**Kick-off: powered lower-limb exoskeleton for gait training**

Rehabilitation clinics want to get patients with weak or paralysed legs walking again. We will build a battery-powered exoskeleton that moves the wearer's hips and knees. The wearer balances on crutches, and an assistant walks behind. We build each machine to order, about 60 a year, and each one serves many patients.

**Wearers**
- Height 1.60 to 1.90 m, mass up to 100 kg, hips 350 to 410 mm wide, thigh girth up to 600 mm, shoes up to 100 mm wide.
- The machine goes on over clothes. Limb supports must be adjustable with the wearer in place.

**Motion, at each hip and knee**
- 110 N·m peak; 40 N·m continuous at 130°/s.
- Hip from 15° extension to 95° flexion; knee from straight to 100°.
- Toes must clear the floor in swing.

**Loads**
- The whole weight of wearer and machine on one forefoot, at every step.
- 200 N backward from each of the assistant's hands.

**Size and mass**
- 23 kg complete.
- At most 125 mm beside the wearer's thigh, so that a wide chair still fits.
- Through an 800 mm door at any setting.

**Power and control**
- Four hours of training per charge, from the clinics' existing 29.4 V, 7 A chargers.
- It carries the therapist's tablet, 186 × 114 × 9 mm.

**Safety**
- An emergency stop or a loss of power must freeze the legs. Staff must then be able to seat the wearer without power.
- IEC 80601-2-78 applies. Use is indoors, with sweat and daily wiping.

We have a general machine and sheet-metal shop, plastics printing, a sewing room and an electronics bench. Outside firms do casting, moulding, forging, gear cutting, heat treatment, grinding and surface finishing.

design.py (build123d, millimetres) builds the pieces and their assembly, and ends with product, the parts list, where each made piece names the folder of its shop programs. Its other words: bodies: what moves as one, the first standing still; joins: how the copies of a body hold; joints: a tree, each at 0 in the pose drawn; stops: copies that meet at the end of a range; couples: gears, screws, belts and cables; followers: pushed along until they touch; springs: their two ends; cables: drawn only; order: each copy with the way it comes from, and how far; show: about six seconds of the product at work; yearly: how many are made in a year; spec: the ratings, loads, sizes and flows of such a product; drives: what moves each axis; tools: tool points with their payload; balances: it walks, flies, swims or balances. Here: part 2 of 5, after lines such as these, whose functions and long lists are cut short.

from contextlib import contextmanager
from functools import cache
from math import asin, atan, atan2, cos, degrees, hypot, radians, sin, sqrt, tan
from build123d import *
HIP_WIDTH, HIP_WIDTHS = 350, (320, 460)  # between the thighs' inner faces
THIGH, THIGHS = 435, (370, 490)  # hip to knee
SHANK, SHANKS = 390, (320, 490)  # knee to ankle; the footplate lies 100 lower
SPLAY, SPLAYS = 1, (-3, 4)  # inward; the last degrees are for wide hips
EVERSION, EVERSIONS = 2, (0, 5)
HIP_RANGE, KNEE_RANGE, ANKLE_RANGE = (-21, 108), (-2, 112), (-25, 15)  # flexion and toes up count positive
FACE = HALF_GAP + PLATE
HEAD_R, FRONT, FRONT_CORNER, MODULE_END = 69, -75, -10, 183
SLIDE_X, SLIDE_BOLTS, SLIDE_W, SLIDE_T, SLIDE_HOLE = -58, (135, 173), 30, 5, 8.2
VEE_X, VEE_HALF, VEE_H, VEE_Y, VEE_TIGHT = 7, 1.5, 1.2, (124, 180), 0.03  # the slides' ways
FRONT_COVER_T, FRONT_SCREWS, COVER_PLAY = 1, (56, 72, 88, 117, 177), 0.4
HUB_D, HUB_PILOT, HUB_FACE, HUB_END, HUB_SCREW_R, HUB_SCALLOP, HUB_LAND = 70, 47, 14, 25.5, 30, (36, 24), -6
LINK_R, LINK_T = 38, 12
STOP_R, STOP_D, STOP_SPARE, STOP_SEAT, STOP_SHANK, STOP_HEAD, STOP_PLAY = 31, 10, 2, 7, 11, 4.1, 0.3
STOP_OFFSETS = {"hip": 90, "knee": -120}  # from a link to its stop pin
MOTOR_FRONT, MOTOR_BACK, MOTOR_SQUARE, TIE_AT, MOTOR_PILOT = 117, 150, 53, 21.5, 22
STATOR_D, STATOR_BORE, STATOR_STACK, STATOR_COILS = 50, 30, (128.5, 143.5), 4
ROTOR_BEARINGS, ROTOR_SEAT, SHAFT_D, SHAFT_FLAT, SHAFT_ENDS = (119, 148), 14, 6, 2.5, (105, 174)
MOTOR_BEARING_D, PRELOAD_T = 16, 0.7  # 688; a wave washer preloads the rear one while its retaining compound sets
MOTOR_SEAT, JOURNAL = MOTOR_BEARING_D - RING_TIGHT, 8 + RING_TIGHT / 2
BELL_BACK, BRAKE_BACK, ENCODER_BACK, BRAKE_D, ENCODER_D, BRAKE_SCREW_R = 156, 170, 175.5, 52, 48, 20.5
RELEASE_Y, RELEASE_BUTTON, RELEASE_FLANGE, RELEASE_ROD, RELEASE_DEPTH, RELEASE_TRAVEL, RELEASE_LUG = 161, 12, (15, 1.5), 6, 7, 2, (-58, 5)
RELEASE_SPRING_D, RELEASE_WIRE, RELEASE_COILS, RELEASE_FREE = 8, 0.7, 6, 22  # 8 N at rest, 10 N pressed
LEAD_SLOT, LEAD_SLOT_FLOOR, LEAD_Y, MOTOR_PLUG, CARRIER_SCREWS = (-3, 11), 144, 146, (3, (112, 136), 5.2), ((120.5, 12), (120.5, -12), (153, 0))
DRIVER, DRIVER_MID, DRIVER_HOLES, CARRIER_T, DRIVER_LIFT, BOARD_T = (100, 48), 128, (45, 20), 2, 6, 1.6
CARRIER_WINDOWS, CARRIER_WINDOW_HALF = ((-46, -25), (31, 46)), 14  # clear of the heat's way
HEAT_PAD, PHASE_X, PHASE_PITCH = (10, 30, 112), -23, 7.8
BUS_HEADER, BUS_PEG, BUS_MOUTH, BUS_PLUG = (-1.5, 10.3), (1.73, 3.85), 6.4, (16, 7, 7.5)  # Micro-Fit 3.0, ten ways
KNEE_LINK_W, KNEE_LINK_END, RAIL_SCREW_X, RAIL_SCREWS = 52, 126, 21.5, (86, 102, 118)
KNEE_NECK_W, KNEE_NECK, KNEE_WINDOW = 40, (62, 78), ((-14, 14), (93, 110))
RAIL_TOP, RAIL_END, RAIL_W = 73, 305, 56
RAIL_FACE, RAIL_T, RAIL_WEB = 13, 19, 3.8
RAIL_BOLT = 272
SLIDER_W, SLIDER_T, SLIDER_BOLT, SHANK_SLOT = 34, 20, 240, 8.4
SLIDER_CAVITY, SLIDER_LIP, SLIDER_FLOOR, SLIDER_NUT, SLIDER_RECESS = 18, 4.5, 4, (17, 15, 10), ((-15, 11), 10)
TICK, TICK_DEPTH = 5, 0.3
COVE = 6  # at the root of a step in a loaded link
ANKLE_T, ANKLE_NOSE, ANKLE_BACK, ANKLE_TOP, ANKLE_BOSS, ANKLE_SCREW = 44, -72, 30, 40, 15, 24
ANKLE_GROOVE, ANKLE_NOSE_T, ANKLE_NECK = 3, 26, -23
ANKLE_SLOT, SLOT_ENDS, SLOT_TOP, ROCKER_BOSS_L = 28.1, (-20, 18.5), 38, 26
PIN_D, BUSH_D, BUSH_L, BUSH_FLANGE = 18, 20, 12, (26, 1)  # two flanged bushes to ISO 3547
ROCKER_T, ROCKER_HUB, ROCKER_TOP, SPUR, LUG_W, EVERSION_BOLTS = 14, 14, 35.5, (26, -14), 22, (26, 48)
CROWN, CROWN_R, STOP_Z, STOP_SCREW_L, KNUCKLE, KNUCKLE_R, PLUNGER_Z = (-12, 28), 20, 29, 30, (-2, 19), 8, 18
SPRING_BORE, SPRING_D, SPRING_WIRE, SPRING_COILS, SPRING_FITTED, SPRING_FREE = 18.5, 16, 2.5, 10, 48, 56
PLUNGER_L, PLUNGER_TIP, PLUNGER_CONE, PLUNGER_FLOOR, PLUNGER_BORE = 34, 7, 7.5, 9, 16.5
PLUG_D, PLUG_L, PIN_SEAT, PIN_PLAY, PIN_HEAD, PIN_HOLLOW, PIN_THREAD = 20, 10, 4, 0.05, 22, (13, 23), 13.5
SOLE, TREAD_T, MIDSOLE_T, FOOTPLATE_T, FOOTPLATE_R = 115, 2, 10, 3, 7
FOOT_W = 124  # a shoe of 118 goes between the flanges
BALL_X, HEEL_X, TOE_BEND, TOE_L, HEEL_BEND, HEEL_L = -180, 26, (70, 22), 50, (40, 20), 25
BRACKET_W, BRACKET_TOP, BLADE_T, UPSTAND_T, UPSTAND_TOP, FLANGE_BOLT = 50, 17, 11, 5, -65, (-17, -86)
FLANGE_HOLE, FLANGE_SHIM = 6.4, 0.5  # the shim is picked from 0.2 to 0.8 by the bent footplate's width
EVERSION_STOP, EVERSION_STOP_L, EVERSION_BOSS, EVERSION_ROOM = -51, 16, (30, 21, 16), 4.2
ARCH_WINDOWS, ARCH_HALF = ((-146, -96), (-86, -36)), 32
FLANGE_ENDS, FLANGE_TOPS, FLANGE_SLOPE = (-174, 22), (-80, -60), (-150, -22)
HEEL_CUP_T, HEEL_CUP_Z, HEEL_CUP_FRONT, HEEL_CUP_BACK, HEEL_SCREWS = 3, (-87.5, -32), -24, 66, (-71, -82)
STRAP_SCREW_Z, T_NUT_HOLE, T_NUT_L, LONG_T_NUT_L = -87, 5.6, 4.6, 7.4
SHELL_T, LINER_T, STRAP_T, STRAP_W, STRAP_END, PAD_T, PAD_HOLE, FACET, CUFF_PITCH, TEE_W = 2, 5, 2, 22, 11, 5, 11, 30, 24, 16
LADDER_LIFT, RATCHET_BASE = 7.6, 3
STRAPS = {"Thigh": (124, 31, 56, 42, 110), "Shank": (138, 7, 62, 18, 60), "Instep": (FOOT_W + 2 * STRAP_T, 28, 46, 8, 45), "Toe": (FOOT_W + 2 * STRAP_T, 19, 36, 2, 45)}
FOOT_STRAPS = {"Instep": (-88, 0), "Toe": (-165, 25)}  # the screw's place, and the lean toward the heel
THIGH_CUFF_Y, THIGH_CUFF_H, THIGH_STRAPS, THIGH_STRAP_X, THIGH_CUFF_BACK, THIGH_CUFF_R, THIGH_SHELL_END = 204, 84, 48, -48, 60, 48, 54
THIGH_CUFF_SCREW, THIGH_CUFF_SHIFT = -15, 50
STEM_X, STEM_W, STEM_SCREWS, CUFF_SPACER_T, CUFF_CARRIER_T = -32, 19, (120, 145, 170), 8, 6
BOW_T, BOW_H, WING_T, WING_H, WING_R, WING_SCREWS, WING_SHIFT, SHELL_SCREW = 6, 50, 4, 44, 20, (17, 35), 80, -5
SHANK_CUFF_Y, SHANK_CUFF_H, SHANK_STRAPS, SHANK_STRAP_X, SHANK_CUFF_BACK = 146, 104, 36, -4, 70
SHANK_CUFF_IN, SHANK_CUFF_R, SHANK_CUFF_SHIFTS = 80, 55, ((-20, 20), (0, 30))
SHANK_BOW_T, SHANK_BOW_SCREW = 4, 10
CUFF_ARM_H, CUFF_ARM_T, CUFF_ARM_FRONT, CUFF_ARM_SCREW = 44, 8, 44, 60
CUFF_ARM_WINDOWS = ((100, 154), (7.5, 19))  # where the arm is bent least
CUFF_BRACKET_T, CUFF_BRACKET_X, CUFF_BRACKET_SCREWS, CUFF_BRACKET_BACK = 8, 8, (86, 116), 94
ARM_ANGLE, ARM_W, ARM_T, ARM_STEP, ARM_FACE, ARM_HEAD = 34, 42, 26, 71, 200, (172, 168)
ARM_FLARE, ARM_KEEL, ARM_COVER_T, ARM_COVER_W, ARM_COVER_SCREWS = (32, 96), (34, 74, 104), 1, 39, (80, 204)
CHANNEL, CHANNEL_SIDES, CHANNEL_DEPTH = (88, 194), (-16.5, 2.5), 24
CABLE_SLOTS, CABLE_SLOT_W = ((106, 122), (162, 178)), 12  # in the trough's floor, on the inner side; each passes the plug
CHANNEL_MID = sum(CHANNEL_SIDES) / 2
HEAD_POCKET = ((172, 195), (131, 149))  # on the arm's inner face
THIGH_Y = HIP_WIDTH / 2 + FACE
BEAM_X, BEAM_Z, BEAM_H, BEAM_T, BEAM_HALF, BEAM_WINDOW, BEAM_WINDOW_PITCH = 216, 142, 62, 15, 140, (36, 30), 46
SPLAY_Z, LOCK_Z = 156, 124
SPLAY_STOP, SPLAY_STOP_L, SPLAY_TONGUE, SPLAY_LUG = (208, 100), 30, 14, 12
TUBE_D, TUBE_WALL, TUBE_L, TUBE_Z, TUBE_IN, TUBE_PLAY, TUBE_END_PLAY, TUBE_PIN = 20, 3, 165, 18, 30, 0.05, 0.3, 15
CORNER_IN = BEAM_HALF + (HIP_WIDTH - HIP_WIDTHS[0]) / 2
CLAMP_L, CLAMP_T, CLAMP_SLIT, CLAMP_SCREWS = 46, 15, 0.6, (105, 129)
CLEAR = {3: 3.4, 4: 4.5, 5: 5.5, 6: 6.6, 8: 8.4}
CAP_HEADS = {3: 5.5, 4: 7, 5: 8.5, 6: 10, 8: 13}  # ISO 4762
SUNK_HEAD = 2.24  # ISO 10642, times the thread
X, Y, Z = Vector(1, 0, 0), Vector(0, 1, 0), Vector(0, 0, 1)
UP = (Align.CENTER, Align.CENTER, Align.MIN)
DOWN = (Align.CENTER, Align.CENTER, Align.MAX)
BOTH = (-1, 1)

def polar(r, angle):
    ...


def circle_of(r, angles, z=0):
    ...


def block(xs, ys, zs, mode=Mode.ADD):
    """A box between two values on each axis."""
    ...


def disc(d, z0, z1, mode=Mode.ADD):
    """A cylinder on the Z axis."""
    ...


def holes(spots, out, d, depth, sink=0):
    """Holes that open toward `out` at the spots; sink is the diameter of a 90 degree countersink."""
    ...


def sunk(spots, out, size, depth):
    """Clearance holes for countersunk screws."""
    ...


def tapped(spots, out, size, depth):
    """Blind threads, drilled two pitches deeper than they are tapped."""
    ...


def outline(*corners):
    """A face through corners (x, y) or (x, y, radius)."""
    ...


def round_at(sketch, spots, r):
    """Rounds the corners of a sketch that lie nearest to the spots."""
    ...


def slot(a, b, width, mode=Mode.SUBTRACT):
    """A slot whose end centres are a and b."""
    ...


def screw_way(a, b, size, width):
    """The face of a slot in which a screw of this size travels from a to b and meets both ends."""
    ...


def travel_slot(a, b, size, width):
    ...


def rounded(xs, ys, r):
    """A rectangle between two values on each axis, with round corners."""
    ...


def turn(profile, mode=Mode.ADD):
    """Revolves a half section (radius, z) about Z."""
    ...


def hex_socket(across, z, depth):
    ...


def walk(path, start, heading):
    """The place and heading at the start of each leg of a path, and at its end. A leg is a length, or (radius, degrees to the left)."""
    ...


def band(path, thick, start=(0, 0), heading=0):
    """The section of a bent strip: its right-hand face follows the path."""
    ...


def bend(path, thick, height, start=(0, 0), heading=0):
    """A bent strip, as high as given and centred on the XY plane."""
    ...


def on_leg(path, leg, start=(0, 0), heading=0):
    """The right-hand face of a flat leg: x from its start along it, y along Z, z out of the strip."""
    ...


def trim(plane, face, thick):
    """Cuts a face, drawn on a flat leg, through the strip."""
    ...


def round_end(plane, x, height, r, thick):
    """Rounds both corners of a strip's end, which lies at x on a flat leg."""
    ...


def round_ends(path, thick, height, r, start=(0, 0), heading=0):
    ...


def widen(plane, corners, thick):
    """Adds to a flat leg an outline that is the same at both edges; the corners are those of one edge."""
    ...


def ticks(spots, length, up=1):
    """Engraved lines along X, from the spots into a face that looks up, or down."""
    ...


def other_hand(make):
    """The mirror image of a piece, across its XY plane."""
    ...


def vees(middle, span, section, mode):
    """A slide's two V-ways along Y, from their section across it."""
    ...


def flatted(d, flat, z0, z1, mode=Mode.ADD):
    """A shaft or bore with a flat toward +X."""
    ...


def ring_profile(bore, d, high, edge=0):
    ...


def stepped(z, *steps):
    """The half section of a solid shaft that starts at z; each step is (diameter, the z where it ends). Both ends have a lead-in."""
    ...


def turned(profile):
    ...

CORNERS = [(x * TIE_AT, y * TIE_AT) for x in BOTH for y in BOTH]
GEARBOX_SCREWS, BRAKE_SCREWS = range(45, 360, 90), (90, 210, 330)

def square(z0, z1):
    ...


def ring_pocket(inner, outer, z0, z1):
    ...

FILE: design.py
def make_motor_housing():
    with BuildPart() as part:
        square(MOTOR_FRONT, MOTOR_BACK)
        disc(MOTOR_PILOT - 0.03, MOTOR_FRONT - 2, MOTOR_FRONT)
        holes([(0, 0, MOTOR_BACK)], Z, STATOR_D, MOTOR_BACK - STATOR_STACK[0], STATOR_D + 0.6)
        disc(STATOR_D - 3, ROTOR_BEARINGS[0] + 5, MOTOR_BACK, Mode.SUBTRACT)
        disc(MOTOR_SEAT, ROTOR_BEARINGS[0], MOTOR_BACK, Mode.SUBTRACT)
        disc(13.5, MOTOR_FRONT - 2, MOTOR_BACK, Mode.SUBTRACT)
        holes([(x, y, MOTOR_BACK) for x, y in CORNERS], Z, CLEAR[4], MOTOR_BACK - MOTOR_FRONT)
        ring_pocket(11, 20, MOTOR_FRONT + 2.5, ROTOR_BEARINGS[0] + 5)
        block(LEAD_SLOT, (STATOR_BORE / 2, MOTOR_SQUARE), (LEAD_SLOT_FLOOR, MOTOR_BACK), Mode.SUBTRACT)  # the stator's leads are laid in with their plugs on
        tapped([(MOTOR_SQUARE / 2, y, z) for z, y in CARRIER_SCREWS[:2]], X, 3, 7)
    return part.part


def make_end_bell():
    with BuildPart() as part:
        square(MOTOR_BACK, BELL_BACK)
        disc(STATOR_D - 0.03, ROTOR_BEARINGS[1], MOTOR_BACK)
        holes([(0, 0, ROTOR_BEARINGS[1])], -Z, MOTOR_BEARING_D, 5 + PRELOAD_T, MOTOR_BEARING_D + 0.6)
        disc(13.5, MOTOR_BACK, BELL_BACK, Mode.SUBTRACT)
        ring_pocket(10.5, 17.5, ROTOR_BEARINGS[1], BELL_BACK - 2.5)
        holes([(x, y, BELL_BACK) for x, y in CORNERS], Z, CLEAR[4], BELL_BACK - MOTOR_BACK)
        holes(circle_of(BRAKE_SCREW_R, BRAKE_SCREWS, BELL_BACK), Z, 3, BELL_BACK - ROTOR_BEARINGS[1])
        tapped([(MOTOR_SQUARE / 2, y, z) for z, y in CARRIER_SCREWS[2:]], X, 3, 7)
    return part.part


def make_preload_washer():
    return make_washer(12.2, 15.8, PRELOAD_T)


def make_stator():
    with BuildPart() as part:
        disc(STATOR_D - 0.04, *STATOR_STACK)
        disc(STATOR_D - 4, STATOR_STACK[0] - STATOR_COILS, STATOR_STACK[1] + STATOR_COILS)
        disc(STATOR_BORE, MOTOR_FRONT, MOTOR_BACK, Mode.SUBTRACT)
    return part.part


def make_rotor():
    with BuildPart() as part:
        disc(STATOR_BORE - 0.8, STATOR_STACK[0] - 1, STATOR_STACK[1] + 1)
        disc(ROTOR_SEAT, MOTOR_FRONT, MOTOR_BACK, Mode.SUBTRACT)
    return part.part


SHAFT_PROFILE = stepped(SHAFT_ENDS[0], (SHAFT_D - 0.02, ROTOR_BEARINGS[0]), (JOURNAL, ROTOR_BEARINGS[0] + 5), (10.4, STATOR_STACK[0] - 2.5), (15.5, STATOR_STACK[0] - 1),
                        (ROTOR_SEAT - 0.04, STATOR_STACK[1] + 2), (10.4, ROTOR_BEARINGS[1]), (JOURNAL, ROTOR_BEARINGS[1] + 5), (SHAFT_D - 0.02, SHAFT_ENDS[1]))
SHAFT_FLATS = ((SHAFT_ENDS[0], MOTOR_FRONT - 2), (BELL_BACK, SHAFT_ENDS[1]))


def make_rotor_shaft():
    with BuildPart() as part:
        turn(SHAFT_PROFILE)
        for span in SHAFT_FLATS:
            block((SHAFT_FLAT - 0.01, SHAFT_D), (-SHAFT_D, SHAFT_D), span, Mode.SUBTRACT)
    return part.part


def make_brake():
    with BuildPart() as part:
        disc(BRAKE_D, BELL_BACK, BRAKE_BACK)
        disc(12.6, BELL_BACK, BRAKE_BACK, Mode.SUBTRACT)
        disc(36.4, BELL_BACK + 1.9, BELL_BACK + 4.1, Mode.SUBTRACT)
        holes(circle_of(BRAKE_SCREW_R, BRAKE_SCREWS, BRAKE_BACK), Z, CLEAR[3], BRAKE_BACK - BELL_BACK)
        holes([(-BRAKE_D / 2, 0, RELEASE_Y)], -X, RELEASE_ROD + 1, RELEASE_DEPTH)  # its sprung release lever lies in here
    return part.part


RELEASE_REST = FRONT + FRONT_COVER_T
RELEASE_L, RELEASE_FITTED = RELEASE_DEPTH - RELEASE_TRAVEL - BRAKE_D / 2 - RELEASE_REST, RELEASE_LUG[0] - RELEASE_REST - RELEASE_FLANGE[1]
RELEASE_PROFILE = stepped(-FRONT_COVER_T, (RELEASE_BUTTON, 0), RELEASE_FLANGE, (RELEASE_ROD, RELEASE_L))


def make_release_button():
    """Flush with the front cover. It opens the brake only while a thumb holds it in, so that a wearer can be sat down without power."""
    return turned(RELEASE_PROFILE)


def make_release_spring():
    return turned(ring_profile(RELEASE_SPRING_D - 2 * RELEASE_WIRE, RELEASE_SPRING_D, RELEASE_FITTED))


def make_brake_disc():
    with BuildPart() as part:
        disc(12, BELL_BACK + 1, BELL_BACK + 10)
        disc(36, BELL_BACK + 2, BELL_BACK + 4)
        flatted(SHAFT_D, SHAFT_FLAT, BELL_BACK, BRAKE_BACK, Mode.SUBTRACT)
    return part.part


def make_motor_encoder():
    with BuildPart() as part:
        disc(ENCODER_D, BRAKE_BACK, ENCODER_BACK)
        disc(12, BRAKE_BACK, SHAFT_ENDS[1] + 0.6, Mode.SUBTRACT)
        holes(circle_of(BRAKE_SCREW_R, BRAKE_SCREWS, ENCODER_BACK), Z, CLEAR[3], ENCODER_BACK - BRAKE_BACK)
    return part.part


def make_encoder_magnet():
    with BuildPart() as part:
        disc(10, BRAKE_BACK, SHAFT_ENDS[1])
        flatted(SHAFT_D, SHAFT_FLAT, BRAKE_BACK, SHAFT_ENDS[1], Mode.SUBTRACT)
    return part.part


def corners_of(spot, z):
    return [(x * spot[0], y * spot[1], z) for x in BOTH for y in BOTH]


def make_board_carrier():
    """Carries the driver board, and leads its heat into the motor's housing. X runs along the drive."""
    with BuildPart() as part:
        with BuildSketch():
            RectangleRounded(DRIVER[0], DRIVER[1] + 1, 3)
            for span in CARRIER_WINDOWS:
                add(rounded(span, (-CARRIER_WINDOW_HALF, CARRIER_WINDOW_HALF), 3), mode=Mode.SUBTRACT)
        extrude(amount=CARRIER_T)
        holes(corners_of(DRIVER_HOLES, CARRIER_T), Z, 4.2, CARRIER_T)  # clinch standoffs
        holes([(along - DRIVER_MID, y, CARRIER_T) for along, y in CARRIER_SCREWS], Z, CLEAR[3], CARRIER_T)
    return part.part


def bare_board(size, mounts):
    with BuildSketch(mode=Mode.PRIVATE) as shape:
        RectangleRounded(*size, 2)
    extrude(shape.sketch, amount=BOARD_T)
    holes(corners_of(mounts, BOARD_T), Z, 3.2, BOARD_T)


def make_driver_board():
    with BuildPart() as part:
        bare_board(DRIVER, DRIVER_HOLES)
        holes([(PHASE_X, k * PHASE_PITCH, BOARD_T) for k in (-1, 0, 1)], Z, 2.2, BOARD_T)
        holes([(BUS_HEADER[0] + BUS_PEG[0], s * BUS_HEADER[1] + k * BUS_PEG[1], BOARD_T) for s in BOTH for k in BOTH], Z, 3, BOARD_T)
    return part.part


def make_bus_plug():
    """What stands out of its socket, along Z, with its latch toward +Y."""
    _, high, long = BUS_PLUG
    with BuildPart() as part:
        Box(*BUS_PLUG, align=UP)
        block((-2, 2), (high / 2, high / 2 + 3), (0, long - 1))
    return part.part


def make_motor_plug():
    """Both halves, mated, on the side of the motor's housing."""
    x, span, thick = MOTOR_PLUG
    with BuildPart() as part:
        block((x - 6, x + 6), (MOTOR_SQUARE / 2, MOTOR_SQUARE / 2 + thick), span)
        fillet(part.edges().filter_by(Axis.Z), 1.5)
    return part.part


def make_heat_pad():
    with BuildPart() as part:
        Box(*HEAT_PAD[:2], DRIVER_LIFT - CARRIER_T, align=UP)
    return part.part


# ================================================================ thigh slide
SLIDE_TRAVEL = (THIGHS[0] - SLIDE_BOLTS[1], THIGHS[1] - SLIDE_BOLTS[0])
SLIDE_ENDS = (SLIDE_BOLTS[0] - SLIDE_W / 2, SLIDE_TRAVEL[1] + SLIDE_W / 2)
SLIDE_TICKS = [(-SLIDE_W / 2 + 2, length - MODULE_END, SLIDE_T) for length in range(THIGHS[0], THIGHS[1] + 1, TICK)]
SLIDE_TICK_L = 6


def make_thigh_slide():
    """Bolted to the hip's module; the knee's module is clamped in its slot, and its end reads the scale.
    Its two grooves wedge on the plates' ribs, which take the drives' torque without play; friction has only the length to hold."""
    half = VEE_HALF - VEE_TIGHT
    with BuildPart() as part:
        with BuildSketch():
            slot((0, SLIDE_BOLTS[0]), (0, SLIDE_TRAVEL[1]), SLIDE_W, Mode.ADD)
            travel_slot((0, SLIDE_TRAVEL[0]), (0, SLIDE_TRAVEL[1]), 7.95, SLIDE_HOLE)
        extrude(amount=SLIDE_T)
        holes([(0, y, SLIDE_T) for y in SLIDE_BOLTS], Z, SLIDE_HOLE, SLIDE_T)
        vees(0, SLIDE_ENDS, [(-half, 0), (half, 0), (0, half)], Mode.SUBTRACT)
        ticks(SLIDE_TICKS, SLIDE_TICK_L)
    return part.part


SLEEVE_L, SLEEVE_FLATS, BOLT_HEAD_D, BOLT_HEAD_T, BOLT_SHANK, BOLT_L = 16, 15, 18, 4, 54, 72
SLEEVE_PROFILE = [(0, -SLEEVE_L), (3.7, -SLEEVE_L), (3.975, 0.4 - SLEEVE_L), (3.975, 0), (BOLT_HEAD_D / 2 - 0.5, 0), (BOLT_HEAD_D / 2 - 0.5, 2.5), (BOLT_HEAD_D / 2 - 1, 3), (0, 3)]
BOLT_PROFILE = [(0, -BOLT_L), (2.3, -BOLT_L), (3, 0.7 - BOLT_L), (3, -BOLT_SHANK), (3.475, -BOLT_SHANK), (3.975, 0.5 - BOLT_SHANK), (3.975, 0),
                (BOLT_HEAD_D / 2 - 0.25, 0), (BOLT_HEAD_D / 2 - 0.25, BOLT_HEAD_T - 1), (BOLT_HEAD_D / 2 - 1.25, BOLT_HEAD_T), (0, BOLT_HEAD_T)]
BOLT_THREAD = 15.5


def make_sleeve_nut():
    with BuildPart() as part:
        turn(SLEEVE_PROFILE)
        holes([(0, 0, 3)], Z, 6, SLEEVE_L + 3)
        for s in BOTH:
            block((s * SLEEVE_FLATS / 2, s * BOLT_HEAD_D), (-BOLT_HEAD_D, BOLT_HEAD_D), (0, 3), Mode.SUBTRACT)
    return part.part


def make_slide_bolt():
    with BuildPart() as part:
        turn(BOLT_PROFILE)
        hex_socket(4, BOLT_HEAD_T, 3)
        holes([(0, 0, BOLT_HEAD_T)], Z, 4, 4)
    return part.part


def make_cam_lever():
    """Shut, with its handle along +Y."""
    with BuildPart() as part:
        with BuildSketch(Plane.YZ):
            with Locations((0, 8)):
                Circle(6.5)
            add(outline((0, 8), (16, 7, 20), (40, 4.5, 30), (62, 5, 1.5), (62, 9, 1.5), (40, 9.5, 30), (16, 13, 20), (0, 14)))
        extrude(amount=8, both=True)
        with BuildSketch():
            add(outline((-6, -8), (6, -8), (6, 10, 10), (4.5, 22, 30), (7, 50, 10), (6, 61, 5), (-6, 61, 5), (-7, 50, 10), (-4.5, 22, 30), (-6, 10, 10)))
        extrude(amount=16, mode=Mode.INTERSECT)
        turn([*BOLT_PROFILE[:7], (8, 0), (8, 2), (0, 2)])
    return part.part


# ================================================================ shank: Y runs down from the knee, Z outward
def stop_seat(name):
    """Where the stop pin stands in a link's own frame."""
    if "hip" in name:
        return polar(STOP_R, -STOP_OFFSETS["hip"])
    return polar(STOP_R, 90 + (1 if "left" in name else -1) * STOP_OFFSETS["knee"])


def link_hub(z, *names):
    """The pilot bore, screw threads and dowel hole by which a link sits on the output hub, and the stop pin's seat for each of the joints named."""
    holes([(0, 0, z)], Z, HUB_PILOT, LINK_T, HUB_PILOT + 1)
    holes(circle_of(HUB_SCREW_R, range(0, 360, 60), z), Z, 5, LINK_T)
    holes(circle_of(HUB_SCREW_R, [90], z), Z, 4, LINK_T)
    holes([(*stop_seat(name), z) for name in names], Z, STOP_SEAT, LINK_T)


def rail_screws(z):
    return [(s * RAIL_SCREW_X, y, z) for s in BOTH for y in RAIL_SCREWS]


def make_knee_link():
    """Of steel: in aluminium its neck would have to be wider, and would leave a finger less room."""
    neck, half = KNEE_NECK_W / 2, KNEE_LINK_W / 2
    right = [(neck, KNEE_NECK[0], 20), (half, KNEE_NECK[1], 10), (half, KNEE_LINK_END, 5)]
    with BuildPart() as part:
        with BuildSketch(Plane.XY.offset(-HUB_FACE)) as shape:
            Circle(LINK_R)
            add(outline((-neck, 0), (neck, 0), *right, *[(-x, y, r) for x, y, r in right[::-1]]))
            round_at(shape, [(s * neck, sqrt(LINK_R**2 - neck**2)) for s in BOTH], 12)
            add(rounded(*KNEE_WINDOW, 7), mode=Mode.SUBTRACT)
        extrude(amount=-LINK_T)
        link_hub(-HUB_FACE, "left knee", "right knee")
        holes(rail_screws(-HUB_FACE), Z, 5, LINK_T)
        holes([(s * CUFF_BRACKET_X, y, -HUB_FACE) for s in BOTH for y in CUFF_BRACKET_SCREWS], Z, 6, LINK_T)  # a row for each leg
    return part.part


@cache
def make_right_shank_rail():
    """A channel for the slider, with its outer face at z = 0; its head stands on the knee link. Its edges are smooth, so that no crack starts there."""
    half, deep = RAIL_W / 2, RAIL_FACE + HUB_FACE
    with BuildPart() as part:
        with BuildSketch():
            add(outline((half, RAIL_TOP, 9), (half, RAIL_END, 4), (-half, RAIL_END, 4), (-half, RAIL_TOP, 9)))
            travel_slot((0, SHANKS[0] - SLIDER_BOLT), (0, SHANKS[1] - SLIDER_BOLT), 8, SHANK_SLOT)
        extrude(amount=-deep)
        block((-SLIDER_W / 2 - 0.07, SLIDER_W / 2 + 0.07), (RAIL_TOP, RAIL_END), (-deep, -RAIL_WEB), Mode.SUBTRACT)
        step = outline((KNEE_LINK_END, -deep), (KNEE_LINK_END, -RAIL_T, COVE), (RAIL_END, -RAIL_T), (RAIL_END, -deep))
        extrude(Plane.YZ * step, amount=RAIL_W, both=True, mode=Mode.SUBTRACT)
        sunk(rail_screws(0), Z, 5, deep)
        holes([(0, RAIL_BOLT, 0)], Z, SHANK_SLOT, RAIL_WEB)
    return part.part


def make_left_shank_rail():
    return other_hand(make_right_shank_rail)


SLIDER_TICKS = [(-3, RAIL_END - length, -SLIDER_T) for length in range(SHANKS[0], SHANKS[1] + 1, TICK) if length > SHANKS[0] + 25]
SLIDER_TICK_L = 6
SLIDER_TOP, SLIDER_WAY_END = -SLIDER_BOLT - 12, RAIL_BOLT - SHANKS[0] + 5


def make_shank_slider():
    """A box section, in whose T-slot both clamp nuts lie; its walls run unbroken from end to end, and only screw holes pierce its floor. Its origin is on the ankle's axis, in its outer face.
    The whole weight on the ball of the foot bends it with 118 N m flatwise and 217 edgewise: 132 MPa. The rail's end reads the scale, which lies on the compressed face."""
    half, cavity, (recess, recess_depth) = SLIDER_W / 2, SLIDER_CAVITY / 2, SLIDER_RECESS
    with BuildPart() as part:
        with BuildSketch():
            add(outline((-half, SLIDER_TOP, 2), (half, SLIDER_TOP, 2), (half, ANKLE_BOSS, 12), (-half, ANKLE_BOSS, 12)))
        extrude(amount=-SLIDER_T)
        for width, top in ((SHANK_SLOT, 0), (SLIDER_CAVITY, -SLIDER_LIP)):
            with BuildSketch(Plane.XY.offset(top)):
                slot((0, SLIDER_TOP), (0, SLIDER_WAY_END), width, Mode.ADD)
            extrude(amount=SLIDER_FLOOR - SLIDER_T - top, mode=Mode.SUBTRACT)
        extrude(rounded((-cavity, cavity), recess, 8), amount=recess_depth, dir=-Z, mode=Mode.SUBTRACT)
        holes([(0, -SLIDER_BOLT, -SLIDER_T)], -Z, SHANK_SLOT, SLIDER_FLOOR)  # the upper screw's tip lies in it, and takes the slider along
        sunk([(0, 0, -recess_depth), (0, -ANKLE_SCREW, 0)], Z, 6, SLIDER_T)
        holes([(0, 0, -SLIDER_T)], -Z, PIN_D, PIN_SEAT)  # the ankle's pin bottoms here, and leaves the fork unsqueezed
        ticks(SLIDER_TICKS, SLIDER_TICK_L, -1)
    return part.part


def make_slider_nut():
    """Draws the slider's lips against the rail."""
    with BuildPart() as part:
        Box(*SLIDER_NUT, align=DOWN)
        holes([(0, 0, 0)], Z, 8, SLIDER_NUT[2])
    return part.part


# ================================================================ ankle and foot: X backward, Z up, the origin on the ankle's axis
def toes_up(spot):
    """How far back a spot of the rocker lies when the toes are fully up."""
    return Vector(*spot).rotate(Axis.Z, -ANKLE_RANGE[1]).X


def make_ankle_housing():
    """A fork for the rocker. The spring lies in its nose, the stop screw in its back. A groove in either face keys it to the slider."""
    half = ANKLE_T / 2
    with BuildPart() as part:
        with BuildSketch(Plane.XZ) as side:
            add(outline((ANKLE_NOSE, 3, 5), (ANKLE_NECK, 0), (ANKLE_BACK, 0, 2), (ANKLE_BACK, ANKLE_TOP, 2), (ANKLE_NECK, ANKLE_TOP), (ANKLE_NOSE, ANKLE_TOP - 7, 5)))
            Circle(ANKLE_BOSS)
            round_at(side, [(s * ANKLE_BOSS, 0) for s in BOTH], 4.2)
        extrude(amount=half, both=True)
        for s in BOTH:
            block((-SLIDER_W / 2 - 0.02, SLIDER_W / 2 + 0.02), (s * (half - ANKLE_GROOVE), s * half), (-ANKLE_BOSS, ANKLE_TOP), Mode.SUBTRACT)
            for span in ((ANKLE_NOSE, ANKLE_NECK), (-ANKLE_NECK, ANKLE_BACK)):
                block(span, (s * ANKLE_NOSE_T / 2, s * half), (0, ANKLE_TOP), Mode.SUBTRACT)
        extrude(Pos(0, 0, SLOT_TOP) * rounded(SLOT_ENDS, (-ANKLE_SLOT / 2, ANKLE_SLOT / 2), 6.2), amount=SLOT_TOP + ANKLE_BOSS, dir=-Z, mode=Mode.SUBTRACT)
        holes([(0, half, 0)], Y, PIN_D, ANKLE_T)
        holes([(0, half, ANKLE_SCREW)], Y, 6, ANKLE_T)
        holes([(ANKLE_NOSE, 0, PLUNGER_Z)], -X, SPRING_BORE, -ANKLE_NOSE - 10)
        holes([(ANKLE_NOSE, 0, PLUNGER_Z)], -X, PLUG_D, PLUG_L + 3)
        holes([(ANKLE_BACK, 0, STOP_Z)], X, 10, ANKLE_BACK - 10)
    return part.part


EVERSION_ARM = EVERSION_BOLTS[1] - EVERSION_BOLTS[0]
EVERSION_SWING = EVERSION_ARM * sin(radians(EVERSIONS[1] - EVERSIONS[0]))


def make_ankle_rocker():
    """The tongue's hardened crown meets the stop screw, its knuckle the plunger; the spur stops the toes going down.
    The whole weight on the ball of the foot puts 7.2 kN on the crown and 210 MPa in the tongue's root."""
    back, corner, end = CROWN[0] + CROWN_R, CROWN[1] + CROWN_R * tan(radians(10)), -EVERSION_BOLTS[1] - 7
    touch = Vector(*KNUCKLE) + Vector(*polar(KNUCKLE_R, 180 - degrees(asin(KNUCKLE_R / (ROCKER_TOP - KNUCKLE[1])))))
    spur = polar(SPUR[0], ANKLE_RANGE[0])
    with BuildPart() as part:
        with BuildSketch(Plane.XZ) as side:
            Circle(ROCKER_HUB)
            with Locations(KNUCKLE):
                Circle(KNUCKLE_R)
            add(outline((0, 0), (back, 0), (back, corner, CROWN_R), (back - (ROCKER_TOP - corner) * tan(radians(20)), ROCKER_TOP), (KNUCKLE[0], ROCKER_TOP, 3), (touch.X, touch.Y)))
            add(outline((0, 0), (-LUG_W / 2, 0), (-LUG_W / 2, end, 1), (LUG_W / 2, end, 1), (LUG_W / 2, SPUR[1], 2.6), (spur[0], SPUR[1], 1), spur))
            round_at(side, [(back, ROCKER_HUB - 2), (-LUG_W / 2, -8)], 8)
            round_at(side, [(KNUCKLE[0] - 5, ROCKER_HUB - 2), polar(ROCKER_HUB, ANKLE_RANGE[0])], 3.2)
        extrude(amount=ROCKER_T / 2, both=True)
        with Locations(Plane.XZ):
            Cylinder(BUSH_FLANGE[0] / 2, ROCKER_BOSS_L)
        holes([(0, ROCKER_BOSS_L / 2, 0)], Y, BUSH_D, ROCKER_BOSS_L)
        holes([(LUG_W / 2, 0, -EVERSION_BOLTS[0])], X, 6.2, LUG_W)
        with BuildSketch(Plane.YZ):
            a, b = [(s * EVERSION_SWING / 2, -EVERSION_BOLTS[1]) for s in BOTH]
            slot((a[0] + 0.08, a[1]), (b[0] - 0.08, b[1]), 6.2, Mode.ADD)
        extrude(amount=LUG_W / 2, both=True, mode=Mode.SUBTRACT)
    return part.part


PIN_L, PIN_JOURNAL = PIN_PLAY + ANKLE_T - 2 * ANKLE_GROOVE + PIN_SEAT, PIN_D - 0.03
PIN_PROFILE = stepped(-2, (PIN_HEAD, 0), (PIN_JOURNAL, PIN_L))
PLUNGER_R = SPRING_BORE / 2 - 0.05
PLUNGER_PROFILE = [(0, 0), (PLUNGER_TIP / 2, 0), (PLUNGER_R, PLUNGER_CONE), (PLUNGER_R, PLUNGER_L - 0.3), (PLUNGER_R - 0.3, PLUNGER_L),
                   (PLUNGER_BORE / 2, PLUNGER_L), (PLUNGER_BORE / 2, PLUNGER_FLOOR), (0, PLUNGER_FLOOR)]


def make_ankle_pin():
    """Its journal is hardened and ground."""
    with BuildPart() as part:
        turn(PIN_PROFILE)
        tapped([(0, 0, PIN_L)], Z, 6, PIN_THREAD)
        holes([(0, 0, -2)], -Z, *PIN_HOLLOW)
    return part.part


def make_ankle_bush():
    """One from each side; they run dry. Under the whole weight their edges bear 41 MPa from the foot's offset and 18 across that from the stop, against 140 in slow swinging."""
    (flange, thick), bore, seat = BUSH_FLANGE, PIN_D / 2 + 0.01, BUSH_D / 2 + 0.02
    return turned([(bore, thick - BUSH_L), (seat, thick - BUSH_L), (seat, 0), (flange / 2, 0), (flange / 2, thick), (bore, thick)])


def make_plunger():
    return turned(PLUNGER_PROFILE)


def make_ankle_spring():
    return turned(ring_profile(SPRING_D - 2 * SPRING_WIRE, SPRING_D, SPRING_FITTED))


PLATE_UNDER = TREAD_T + MIDSOLE_T - SOLE
LOCK_OFFSET = -EVERSION_SWING / 2
EVERSION_LEVER = -EVERSION_STOP - EVERSION_BOLTS[0]
EVERSION_TIP = ROCKER_T / 2 / cos(radians(EVERSION)) - (EVERSION_LEVER - 3.4) * tan(radians(EVERSION))  # the rim of the set screw's point lies on the lug


def make_foot_bracket():
    """A stirrup whose fork clamps the rocker's lug. The foot lies toward -Y.
    Both of the footplate's flanges are bolted to it at the front, and the plate bears on its rear edge, so a step twists its solid floor and bends its blade edgewise.
    The set screw in its boss sets the eversion, and bears a stance's 83 N m against the lug with 3.3 kN."""
    half, fork, under = ROCKER_T / 2, -EVERSION_BOLTS[1] - 9, PLATE_UNDER - MIDSOLE_T
    blade, far, lug = BLADE_T - half, -half - FOOT_W - FLANGE_SHIM, LUG_W / 2 + 0.02
    wide, boss, high = EVERSION_BOSS
    upper, lower = EVERSION_STOP + high / 2, fork - 3
    with BuildPart() as part:
        with BuildSketch(Plane.YZ):
            add(outline((-half, -BRACKET_TOP, 3), (half, -BRACKET_TOP, 3), (half, upper, 6.2), (boss, upper, 2), (boss, lower, 2), (blade, lower, 6.2), (blade, under, 12),
                        (far - UPSTAND_T, under, 12), (far - UPSTAND_T, UPSTAND_TOP, 1), (far, UPSTAND_TOP, 1), (far, PLATE_UNDER, 6.2), (-half, PLATE_UNDER, 6.2)))
        extrude(amount=BRACKET_W / 2, both=True)
        for s in BOTH:
            block((s * wide / 2, s * BRACKET_W), (half, boss), (under, 0), Mode.SUBTRACT)
        extrude(rounded((-lug, lug), (-ROCKER_T, half + EVERSION_ROOM), EVERSION_ROOM), amount=-fork, dir=-Z, mode=Mode.SUBTRACT)
        holes([(0, boss, EVERSION_STOP)], Y, 8, boss - half)
        bolts = list(zip((0, LOCK_OFFSET), EVERSION_BOLTS))
        holes([(BRACKET_W / 2, y, -z) for y, z in bolts], X, 6.2, BRACKET_W / 2)
        holes([(-BRACKET_W / 2, y, -z) for y, z in bolts], -X, 6, BRACKET_W / 2)
        for y, out, thick, hole in ((-half, -Y, ROCKER_T, 6), (far, Y, UPSTAND_T, FLANGE_HOLE)):
            holes([(0, y, z) for z in HEEL_SCREWS], out, CLEAR[4], thick)
            holes([(s * FLANGE_BOLT[0], y, FLANGE_BOLT[1]) for s in BOTH], out, hole, thick)  # one for each foot
    return part.part


def make_flange_shim():
    """Fills what the bent footplate leaves of the stirrup's width. It is drawn in side view: Y is up."""
    with BuildPart() as part:
        extrude(rounded((-BRACKET_W / 2 + 1, BRACKET_W / 2 - 1), (PLATE_UNDER + FOOTPLATE_R, UPSTAND_TOP - 1), 2), amount=FLANGE_SHIM / 2, both=True)
        holes([(0, z, FLANGE_SHIM / 2) for z in HEEL_SCREWS], Z, T_NUT_HOLE, FLANGE_SHIM)
        holes([(*FLANGE_BOLT, FLANGE_SHIM / 2)], Z, 7, FLANGE_SHIM)
    return part.part


def sole_front(lift, thick, end=HEEL_X):
    """A layer of the sole, `lift` above the ground, with its toe turned up and rounded. It is drawn in side view: Y is up."""
    path, heading = [TOE_L, (TOE_BEND[0] - lift, TOE_BEND[1]), end - BALL_X], -TOE_BEND[1]
    ball = walk(path, (0, 0), heading)[2][0]
    start = (BALL_X - ball.X, lift - SOLE - ball.Y)
    bend(path, thick, FOOT_W, start, heading)
    round_end(on_leg(path, 0, start, heading), 0, FOOT_W, TOE_L - 2, thick)


def sole_heel(lift, thick):
    path, start = [(HEEL_BEND[0] - lift, HEEL_BEND[1]), HEEL_L], (HEEL_X, lift - SOLE)
    bend(path, thick, FOOT_W, start)
    round_end(on_leg(path, 1, start), HEEL_L, FOOT_W, HEEL_L - 1, thick)


def make_tread():
    with BuildPart() as part:
        sole_front(0, TREAD_T)
        sole_heel(0, TREAD_T)
    return part.part


def make_midsole():
    """In front of the stirrup."""
    with BuildPart() as part:
        sole_front(TREAD_T, MIDSOLE_T, -HEEL_X)
    return part.part


def make_heel_pad():
    """Behind the stirrup."""
    with BuildPart() as part:
        sole_heel(TREAD_T, MIDSOLE_T)
    return part.part

FLANGE_HOLES = [(*FLANGE_BOLT, FLANGE_HOLE), *[(0, z, T_NUT_HOLE) for z in HEEL_SCREWS], *[(x, STRAP_SCREW_Z, T_NUT_HOLE) for x, _ in FOOT_STRAPS.values()]]


def make_footplate():
    """A tray whose two flanges, deepest at the stirrup, carry the step, the straps and the heel cup. Their holes are drilled after bending, from its underside."""
    r, half, (front, back), (low, high) = FOOTPLATE_R, FOOT_W / 2, FLANGE_ENDS, FLANGE_TOPS
    rise = high - PLATE_UNDER - r
    section = band([rise, (r, 90), FOOT_W - 2 * r, (r, 90), rise], FOOTPLATE_T, (-half, high), -90)
    with BuildPart() as part:
        extrude(Plane.ZY.offset(-back) * section, amount=back - front, dir=-X)
        flange = outline((front, -SOLE), (front, low, 6), (FLANGE_SLOPE[0], low, 40), (FLANGE_SLOPE[1], high, 20), (back, high, 6), (back, -SOLE))
        extrude(flange, amount=FOOT_W, both=True, mode=Mode.INTERSECT)
        with BuildPart():
            sole_front(TREAD_T + MIDSOLE_T, FOOTPLATE_T)
            sole_heel(TREAD_T + MIDSOLE_T, FOOTPLATE_T)
            for s in BOTH:
                block((front, back), (-SOLE, 0), (s * (half - r), s * FOOT_W), Mode.SUBTRACT)
                for span in ((front - FOOTPLATE_T, front), (back, back + FOOTPLATE_T)):  # bend reliefs
                    block(span, (-SOLE, 0), (s * (half - r - 2), s * FOOT_W), Mode.SUBTRACT)
        for span in ARCH_WINDOWS:
            trim(Plane.XZ.offset(-PLATE_UNDER), rounded(span, (-ARCH_HALF, ARCH_HALF), 10), FOOTPLATE_T)
        for s in BOTH:
            for x, z, d in FLANGE_HOLES:
                holes([(x, z, s * half)], s * Z, d, FOOTPLATE_T)
    return part.part


def make_heel_cup():
    half, (low, high) = FOOT_W / 2 - FOOTPLATE_T, HEEL_CUP_Z
    leg = HEEL_CUP_BACK - half - HEEL_CUP_FRONT
    path, start = [leg, (half, 180), leg], (HEEL_CUP_FRONT, -half)
    with BuildPart() as part:
        extrude(Pos(0, 0, low) * band(path, HEEL_CUP_T, start), amount=high - low, dir=Z)
        nose = outline((FLANGE_BOLT[0] + 8, low, 3), (FOOT_W, low), (FOOT_W, high), (0, high, 14), (HEEL_CUP_FRONT, low + 26, 10))
        extrude(Plane.XZ * nose, amount=FOOT_W, both=True, mode=Mode.INTERSECT)
        for s in BOTH:
            holes([(0, s * half, z) for z in HEEL_SCREWS], s * Y, T_NUT_HOLE, HEEL_CUP_T)
    return part.part


# ================================================================ straps and cuffs
def arch(kind, leg, inset=0):
    """A strap's arch toward +X, with flats for the ratchet; inset gives the path of a layer inside it. The thigh's one flat lies along its wing's travel."""
    half = STRAPS[kind][0] / 2 - inset
    if kind == "Thigh":
        return [leg, (half - FACET / 2, 90), FACET, (half - FACET / 2, 90), leg]
    r = half - FACET * sin(radians(45))
    return [leg, (r, 45), FACET, (r, 90), FACET, (r, 45), leg]


def strap_path(kind):
    width, leg = STRAPS[kind][:2]
    return arch(kind, leg + STRAP_END), (-STRAP_END, -width / 2)


def ratchet_seat(kind):
    """The middle of the strap's first flat from -Y, and with that the ratchet's screw."""
    path, start = strap_path(kind)
    return Location(on_leg(path, 2, start)) * Pos(FACET / 2, 0, 0)


def pierce(place, d, depth):
    holes([place.position], Plane(place).z_dir, d, depth)


def strap_fixing(kind, side, d=T_NUT_HOLE):
    holes([(0, side * STRAPS[kind][0] / 2, 0)], side * Y, d, STRAP_T + PAD_T)


def strap(kind):
    """Arched toward +X from its fixing at +Y; its free end carries the ratchet. Each end bears on a T nut's barrel, with 17 MPa at the peak torque."""
    path, start = strap_path(kind)
    at, heading = walk(path, start, 0)[2]
    with BuildPart() as part:
        bend(path[2:], STRAP_T, STRAP_W, tuple(at)[:2], heading)
        round_ends(path[2:], STRAP_T, STRAP_W, 7, tuple(at)[:2], heading)
        strap_fixing(kind, 1)
        pierce(ratchet_seat(kind), T_NUT_HOLE, STRAP_T)
    return part.part


def make_ladder(kind):
    """Comes from the fixing at -Y and runs through the ratchet, which draws it tight and lets it go."""
    (leg, corner, *_), start = strap_path(kind)
    path = [leg + LADDER_LIFT / sin(radians(corner[1])), corner, STRAPS[kind][4]]
    with BuildPart() as part:
        bend(path, STRAP_T, STRAP_W, start)
        round_ends(path, STRAP_T, STRAP_W, 7, start)
        strap_fixing(kind, -1)
    return part.part


def strap_pad(kind):
    width, leg, height, pad_leg, _ = STRAPS[kind]
    path, start = arch(kind, pad_leg, STRAP_T), (leg - pad_leg, STRAP_T - width / 2)
    with BuildPart() as part:
        bend(path, PAD_T, height, start)
        round_ends(path, PAD_T, height, min(pad_leg - 0.5, 14), start)
        pierce(ratchet_seat(kind), PAD_HOLE, STRAP_T + PAD_T)
        if kind not in FOOT_STRAPS:
            for s in BOTH:
                strap_fixing(kind, s, PAD_HOLE)
    return part.part


def make_thigh_strap():
    return strap("Thigh")


def make_shank_strap():
    return strap("Shank")


def make_instep_strap():
    return strap("Instep")


def make_toe_strap():
    return strap("Toe")


def make_thigh_pad():
    return strap_pad("Thigh")


def make_shank_pad():
    return strap_pad("Shank")


def make_instep_pad():
    return strap_pad("Instep")


def make_toe_pad():
    return strap_pad("Toe")


def make_ratchet():
    half = STRAP_W / 2 + 0.2
    with BuildPart() as part:
        with BuildSketch(Plane.XZ):
            add(outline((-14, 0), (14, 0), (14, RATCHET_BASE), (7, RATCHET_BASE), (7, 9), (16, 10, 0.8), (15, 13, 1), (-6, 13, 8), (-14, 9, 2)))
        extrude(amount=half + 2.5, both=True)
        block((-15, 17), (-half, half), (RATCHET_BASE, LADDER_LIFT), Mode.SUBTRACT)
        holes([(0, 0, RATCHET_BASE)], Z, T_NUT_HOLE, RATCHET_BASE)
        disc(8, RATCHET_BASE, 14, Mode.SUBTRACT)
    return part.part


THIGH_CUFF_HALF, SHANK_CUFF_HALF = [STRAPS[kind][0] / 2 + SHELL_T for kind in ("Thigh", "Shank")]
CUFF_SCREWS = [s * CUFF_PITCH / 2 for s in BOTH]
WING_Y = THIGH_CUFF_HALF - SHELL_T
BOW_END = WING_Y - WING_R


def tee(plane, x, straps, height, thick, flare, sink=0):
    """A crossbar with holes for two straps, on a strip's end at x on a flat leg; flare is the length and rise of its roots."""
    inward, tip = -1 if x else 1, straps + TEE_W / 2
    bar = x + inward * TEE_W
    widen(plane, [(x, tip, 6), (bar, tip, 6), (bar, height / 2 + flare[1], 6), (bar + inward * flare[0], height / 2)], thick)
    holes([plane.from_local_coords(((x + bar) / 2, s * straps)) for s in BOTH], plane.z_dir, T_NUT_HOLE, thick, sink)


def thigh_path(front, end, inset):
    """Along the thigh's outer side (-Y) and round its back; the origin is on the thigh's line."""
    return [THIGH_CUFF_BACK - THIGH_CUFF_R - front, (THIGH_CUFF_R - inset, 90), end + THIGH_CUFF_HALF - THIGH_CUFF_R], (front, inset - THIGH_CUFF_HALF)


def make_thigh_bow():
    """Bears the cuff's load round to the carrier: 660 N and 230 MPa at the peak torque, on the shortest and widest thigh."""
    path, start = thigh_path(THIGH_STRAP_X - TEE_W / 2, BOW_END, -BOW_T)
    back = THIGH_CUFF_BACK + BOW_T
    with BuildPart() as part:
        bend(path, BOW_T, BOW_H, start)
        tee(on_leg(path, 0, start), 0, THIGH_STRAPS, BOW_H, BOW_T, (50, 14), SUNK_HEAD * 4)
        round_end(on_leg(path, 2, start), path[2], BOW_H, 6, BOW_T)
        holes([(THIGH_CUFF_SCREW, start[1], z) for z in CUFF_SCREWS], -Y, 6, BOW_T)
        holes([(back, y, 0) for y in WING_SCREWS], X, 5, BOW_T)
        holes([(back, SHELL_SCREW, 0)], X, T_NUT_HOLE, BOW_T, SUNK_HEAD * 4)
    return part.part


def make_thigh_wing():
    """The cuff's inner side, which carries the ladders. Its tail is clamped behind the bow, at the thigh's width."""
    tail, back = WING_SCREWS[0] - WING_SHIFT, THIGH_CUFF_BACK + BOW_T
    path, start = [BOW_END - tail + 6, (WING_R + WING_T, 90), back - WING_R - THIGH_STRAP_X + TEE_W / 2], (back + WING_T, tail - 6)
    rear, side = [on_leg(path, leg, start, 90) for leg in (0, 2)]
    with BuildPart() as part:
        bend(path, WING_T, WING_H, start, 90)
        round_end(rear, 0, WING_H, 10, WING_T)
        tee(side, path[2], THIGH_STRAPS, WING_H, WING_T, (12, 4))
        trim(rear, screw_way((6, 0), (6 + WING_SCREWS[1] - tail, 0), 5, CLEAR[5]), WING_T)
        trim(side, rounded((8, path[2] - TEE_W), (-13, 13), 10), WING_T)
    return part.part


def make_thigh_shell():
    """Spreads the bow's load over the thigh."""
    path, start = thigh_path(THIGH_STRAP_X - STRAP_END, THIGH_SHELL_END, 0)
    ear = THIGH_STRAPS + STRAP_W / 2
    with BuildPart() as part:
        bend(path, SHELL_T, THIGH_CUFF_H, start)
        widen(on_leg(path, 0, start), [(0, ear, 10), (2 * STRAP_END + 4, ear, 20), (path[0] - 2, THIGH_CUFF_H / 2)], SHELL_T)
        round_end(on_leg(path, 2, start), path[2], THIGH_CUFF_H, 12, SHELL_T)
        holes([(THIGH_STRAP_X, start[1], s * THIGH_STRAPS) for s in BOTH], -Y, T_NUT_HOLE, SHELL_T)
        holes([(THIGH_CUFF_BACK, SHELL_SCREW, 0)], X, T_NUT_HOLE, SHELL_T)
        holes([(THIGH_CUFF_SCREW, start[1], z) for z in CUFF_SCREWS], -Y, 7, SHELL_T)
    return part.part


def make_thigh_liner():
    path, start = thigh_path(THIGH_STRAP_X + STRAP_END, THIGH_SHELL_END + 2, SHELL_T)
    with BuildPart() as part:
        bend(path, LINER_T, THIGH_CUFF_H + 8, start)
        round_ends(path, LINER_T, THIGH_CUFF_H + 8, 10, start)
        holes([(THIGH_CUFF_BACK - SHELL_T, SHELL_SCREW, 0)], X, PAD_HOLE, LINER_T)
    return part.part


def make_wing_liner():
    with BuildPart() as part:
        half = WING_H / 2 + 8
        extrude(Plane.XZ.offset(-WING_Y) * rounded((THIGH_STRAP_X + STRAP_END + 1, THIGH_CUFF_BACK + BOW_T - WING_R), (-half, half), 10), amount=LINER_T, dir=-Y)
    return part.part


def calf_path(front, inset):
    leg, r = SHANK_CUFF_BACK - SHANK_CUFF_R - front, SHANK_CUFF_R - inset
    return [leg, (r, 90), 2 * (SHANK_CUFF_HALF - SHANK_CUFF_R), (r, 90), leg], (front, inset - SHANK_CUFF_HALF)


def make_shank_bow():
    """Takes the straps' pull round the calf to the arm: 750 N and 210 MPa at the peak torque."""
    path, start = calf_path(SHANK_STRAP_X - TEE_W / 2, -SHANK_BOW_T)
    with BuildPart() as part:
        bend(path, SHANK_BOW_T, CUFF_ARM_H, start)
        for leg, x in ((0, 0), (4, path[4])):
            tee(on_leg(path, leg, start), x, SHANK_STRAPS, CUFF_ARM_H, SHANK_BOW_T, (10, 3))
        holes([(SHANK_CUFF_BACK + SHANK_BOW_T, s * SHANK_BOW_SCREW, 0) for s in BOTH], X, 5, SHANK_BOW_T)
    return part.part


def make_shank_shell():
    path, start = calf_path(SHANK_STRAP_X - STRAP_END, 0)
    with BuildPart() as part:
        bend(path, SHELL_T, SHANK_CUFF_H, start)
        round_ends(path, SHELL_T, SHANK_CUFF_H, 12, start)
        for s in BOTH:
            holes([(SHANK_STRAP_X, s * SHANK_CUFF_HALF, z * SHANK_STRAPS) for z in BOTH], s * Y, T_NUT_HOLE, SHELL_T)
        holes([(SHANK_CUFF_BACK, s * SHANK_BOW_SCREW, 0) for s in BOTH], X, 7, SHELL_T)
    return part.part


def make_shank_liner():
    path, start = calf_path(SHANK_STRAP_X + STRAP_END, SHELL_T)
    with BuildPart() as part:
        bend(path, LINER_T, SHANK_CUFF_H + 8, start)
        round_ends(path, LINER_T, SHANK_CUFF_H + 8, 7, start)
    return part.part


@cache
def make_thigh_cuff_carrier():
    """The left leg's; Z looks outward."""
    left, right, half = STEM_X - STEM_W / 2, STEM_X + STEM_W / 2, BOW_H / 2
    back = THIGH_CUFF_SCREW + THIGH_CUFF_SHIFT
    with BuildPart() as part:
        with BuildSketch():
            add(outline((left, STEM_SCREWS[0] - 10, 5), (right, STEM_SCREWS[0] - 10, 5), (right, STEM_SCREWS[1] - 10, 20), (right + 22, THIGH_CUFF_Y - half, 10),
                        (back + 20, THIGH_CUFF_Y - half, 8), (back + 20, THIGH_CUFF_Y + half, 8), (left, THIGH_CUFF_Y + half, 8)))
            for y in CUFF_SCREWS:
                travel_slot((THIGH_CUFF_SCREW, THIGH_CUFF_Y + y), (back, THIGH_CUFF_Y + y), 6, CLEAR[6])
        extrude(amount=-CUFF_CARRIER_T)
        sunk([(STEM_X, y, -CUFF_CARRIER_T) for y in STEM_SCREWS], -Z, 6, CUFF_CARRIER_T)
    return part.part


def make_right_thigh_cuff_carrier():
    return other_hand(make_thigh_cuff_carrier)


def strip_with_holes(width, spots, thick, hole):
    with BuildPart() as part:
        with BuildSketch():
            RectangleRounded(width, spots[-1] - spots[0] + 16, 4)
        extrude(amount=thick)
        holes([(0, y - (spots[0] + spots[-1]) / 2, thick) for y in spots], Z, hole, thick)
    return part.part


def make_cuff_spacer():
    return strip_with_holes(STEM_W - 1, STEM_SCREWS, CUFF_SPACER_T, CLEAR[6])


@cache
def make_shank_cuff_bracket():
    """A triangle behind the left shank, with two slots for the cuff's arm; Z looks inward."""
    a, b = [CUFF_ARM_SCREW + shift for shift in SHANK_CUFF_SHIFTS[0]]
    back, top, upper, lower = CUFF_BRACKET_BACK, CUFF_BRACKET_SCREWS[0] - 10, SHANK_CUFF_Y - CUFF_ARM_H / 2, SHANK_CUFF_Y + CUFF_ARM_H / 2
    with BuildPart() as part:
        with BuildSketch():
            add(outline((-10, top, 4), (22, top, 10), (back - 16, upper, 8), (back, upper, 5), (back, lower, 5), (26, lower, 10), (-10, upper, 10)))
            add(outline((23, top + 14, 4), (back - 34, upper - 2, 4), (23, upper - 2, 4)), mode=Mode.SUBTRACT)
            for y in CUFF_SCREWS:
                travel_slot((a, SHANK_CUFF_Y + y), (b, SHANK_CUFF_Y + y), 6, CLEAR[6])
        extrude(amount=CUFF_BRACKET_T)
        sunk([(CUFF_BRACKET_X, y, CUFF_BRACKET_T) for y in CUFF_BRACKET_SCREWS], Z, 6, CUFF_BRACKET_T)
    return part.part


def make_right_shank_cuff_bracket():
    return other_hand(make_shank_cuff_bracket)


CUFF_ARM_SIDE = HUB_FACE + LINK_T + CUFF_BRACKET_T  # inward from the thigh's middle plane
SHANK_CUFF_MID = FACE + SHANK_CUFF_IN
CUFF_ARM_BACK = SHANK_CUFF_BACK + SHANK_BOW_T + CUFF_ARM_T


def make_shank_cuff_arm():
    """Runs back along the bracket, then inward (+Y) behind the calf: 160 MPa at the peak torque, with the cuff fully in."""
    a, b = [SHANK_CUFF_MID + shift + s * SHANK_BOW_SCREW for shift, s in zip(SHANK_CUFF_SHIFTS[1], BOTH)]
    front, back, side, thick = CUFF_ARM_FRONT, CUFF_ARM_BACK, CUFF_ARM_SIDE, CUFF_ARM_T
    with BuildPart() as part:
        with BuildSketch():
            add(outline((front, side, 1), (back, side, 3), (back, b + 8, 2), (back - thick, b + 8, 1), (back - thick, side + thick, 6.2), (front, side + thick, 2)))
        extrude(amount=CUFF_ARM_H / 2, both=True)
        holes([(CUFF_ARM_SCREW, side, z) for z in CUFF_SCREWS], -Y, 6, thick)
        trim(Plane.YZ.offset(back), screw_way((a, 0), (b, 0), 5, CLEAR[5]), thick)
        for s in BOTH:
            trim(Plane.YZ.offset(back), rounded(CUFF_ARM_WINDOWS[0], [s * z for z in CUFF_ARM_WINDOWS[1]], 5), thick)
    return part.part


# ================================================================ pelvis
def on_arm(x, z):
    """A place in the trunk's side view, as it lies on the hip arm."""
    return tuple(Vector(x, z).rotate(Axis.Z, -ARM_ANGLE))[:2]


@cache
def make_left_hip_arm():
    """X runs along it from the hip, Z outward. A solid spine carries the leg; the cable lies in a trough beside it, whose wall is unbroken too.
    The set screw in its tongue sets the splay, and bears a stance's 190 N m against the corner block's lug.
    That and the whole weight put 120 MPa in the spine, and 144 where the neck meets the cove; the neck is widest below, where the thigh leaves it room."""
    half, (head, high), rise, (root, flare) = ARM_W / 2, ARM_HEAD, tan(radians(ARM_ANGLE)), ARM_FLARE
    keel, keel_end, keel_fade = ARM_KEEL
    edge = half / cos(radians(ARM_ANGLE))
    tip, under, over = SPLAY_STOP[0] + SPLAY_TONGUE / 2, SPLAY_STOP[1] - SPLAY_TONGUE / 2, SPLAY_STOP[1] + SPLAY_TONGUE / 2
    corners = (((under + edge) / rise, under, 10), (tip, under, 4), (tip, over, 4), (ARM_FACE, over, 2.6), (ARM_FACE, high, 1), (head, high, 6), (head - 8, (head - 8) * rise + edge, 10))
    with BuildPart() as part:
        with BuildSketch() as shape:
            Circle(LINK_R)
            add(outline((flare, half, 40), (0, root), (0, -keel), (keel_end, -keel, 20), (keel_fade, -half, 40), *[(*on_arm(x, z), r) for x, z, r in corners]))
            round_at(shape, [(sqrt(LINK_R**2 - root**2), s * root) for s in BOTH], 20)
        extrude(amount=-ARM_T)
        turn([(0, 0), (ARM_STEP, 0), (ARM_STEP, -HUB_FACE, COVE), (0, -HUB_FACE)], Mode.SUBTRACT)
        extrude(rounded(CHANNEL, CHANNEL_SIDES, 9), amount=CHANNEL_DEPTH, dir=-Z, mode=Mode.SUBTRACT)
        with BuildSketch():
            for span in CABLE_SLOTS:
                slot(*[(x, CHANNEL_MID) for x in span], CABLE_SLOT_W, Mode.ADD)
        extrude(amount=-ARM_T, mode=Mode.SUBTRACT)
        extrude(Pos(0, 0, -ARM_T) * Rot(0, 0, -ARM_ANGLE) * rounded(*HEAD_POCKET, 4.5), amount=CHANNEL_DEPTH, dir=Z, mode=Mode.SUBTRACT)
        link_hub(-HUB_FACE, "hip")
        tapped([(along, 0, 0) for along in ARM_COVER_SCREWS], Z, 3, 6)
        holes([(*on_arm(*SPLAY_STOP), 0)], Z, 8, ARM_T)
        tapped([(*on_arm(ARM_FACE, z), -ARM_T / 2) for z in (SPLAY_Z, LOCK_Z)], Vector(*on_arm(1, 0)), 8, 19)
    return part.part


def make_right_hip_arm():
    return other_hand(make_left_hip_arm)


def make_arm_cover():
    a, b = ARM_COVER_SCREWS
    with BuildPart() as part:
        with BuildSketch():
            RectangleRounded(b - a + 12, ARM_COVER_W, 4)
        extrude(amount=ARM_COVER_T)
        holes([(s * (b - a) / 2, 0, ARM_COVER_T) for s in BOTH], Z, CLEAR[3], ARM_COVER_T)
    return part.part


BEAM_LOW, BEAM_HIGH = BEAM_Z - BEAM_H / 2, BEAM_Z + BEAM_H / 2
TUBE_ZS = [BEAM_Z + s * TUBE_Z for s in BOTH]
LUG_FACE = THIGH_Y - SPLAY_STOP_L - (SPLAY_Z - SPLAY_STOP[1]) * sin(radians(SPLAY))
TUBE_END = CORNER_IN + TUBE_IN - TUBE_L
TUBE_STOP = BEAM_HALF - CLAMP_L - CAP_HEADS[3] / 2 - (HIP_WIDTHS[1] - HIP_WIDTH) / 2  # its head meets the clamp at the widest
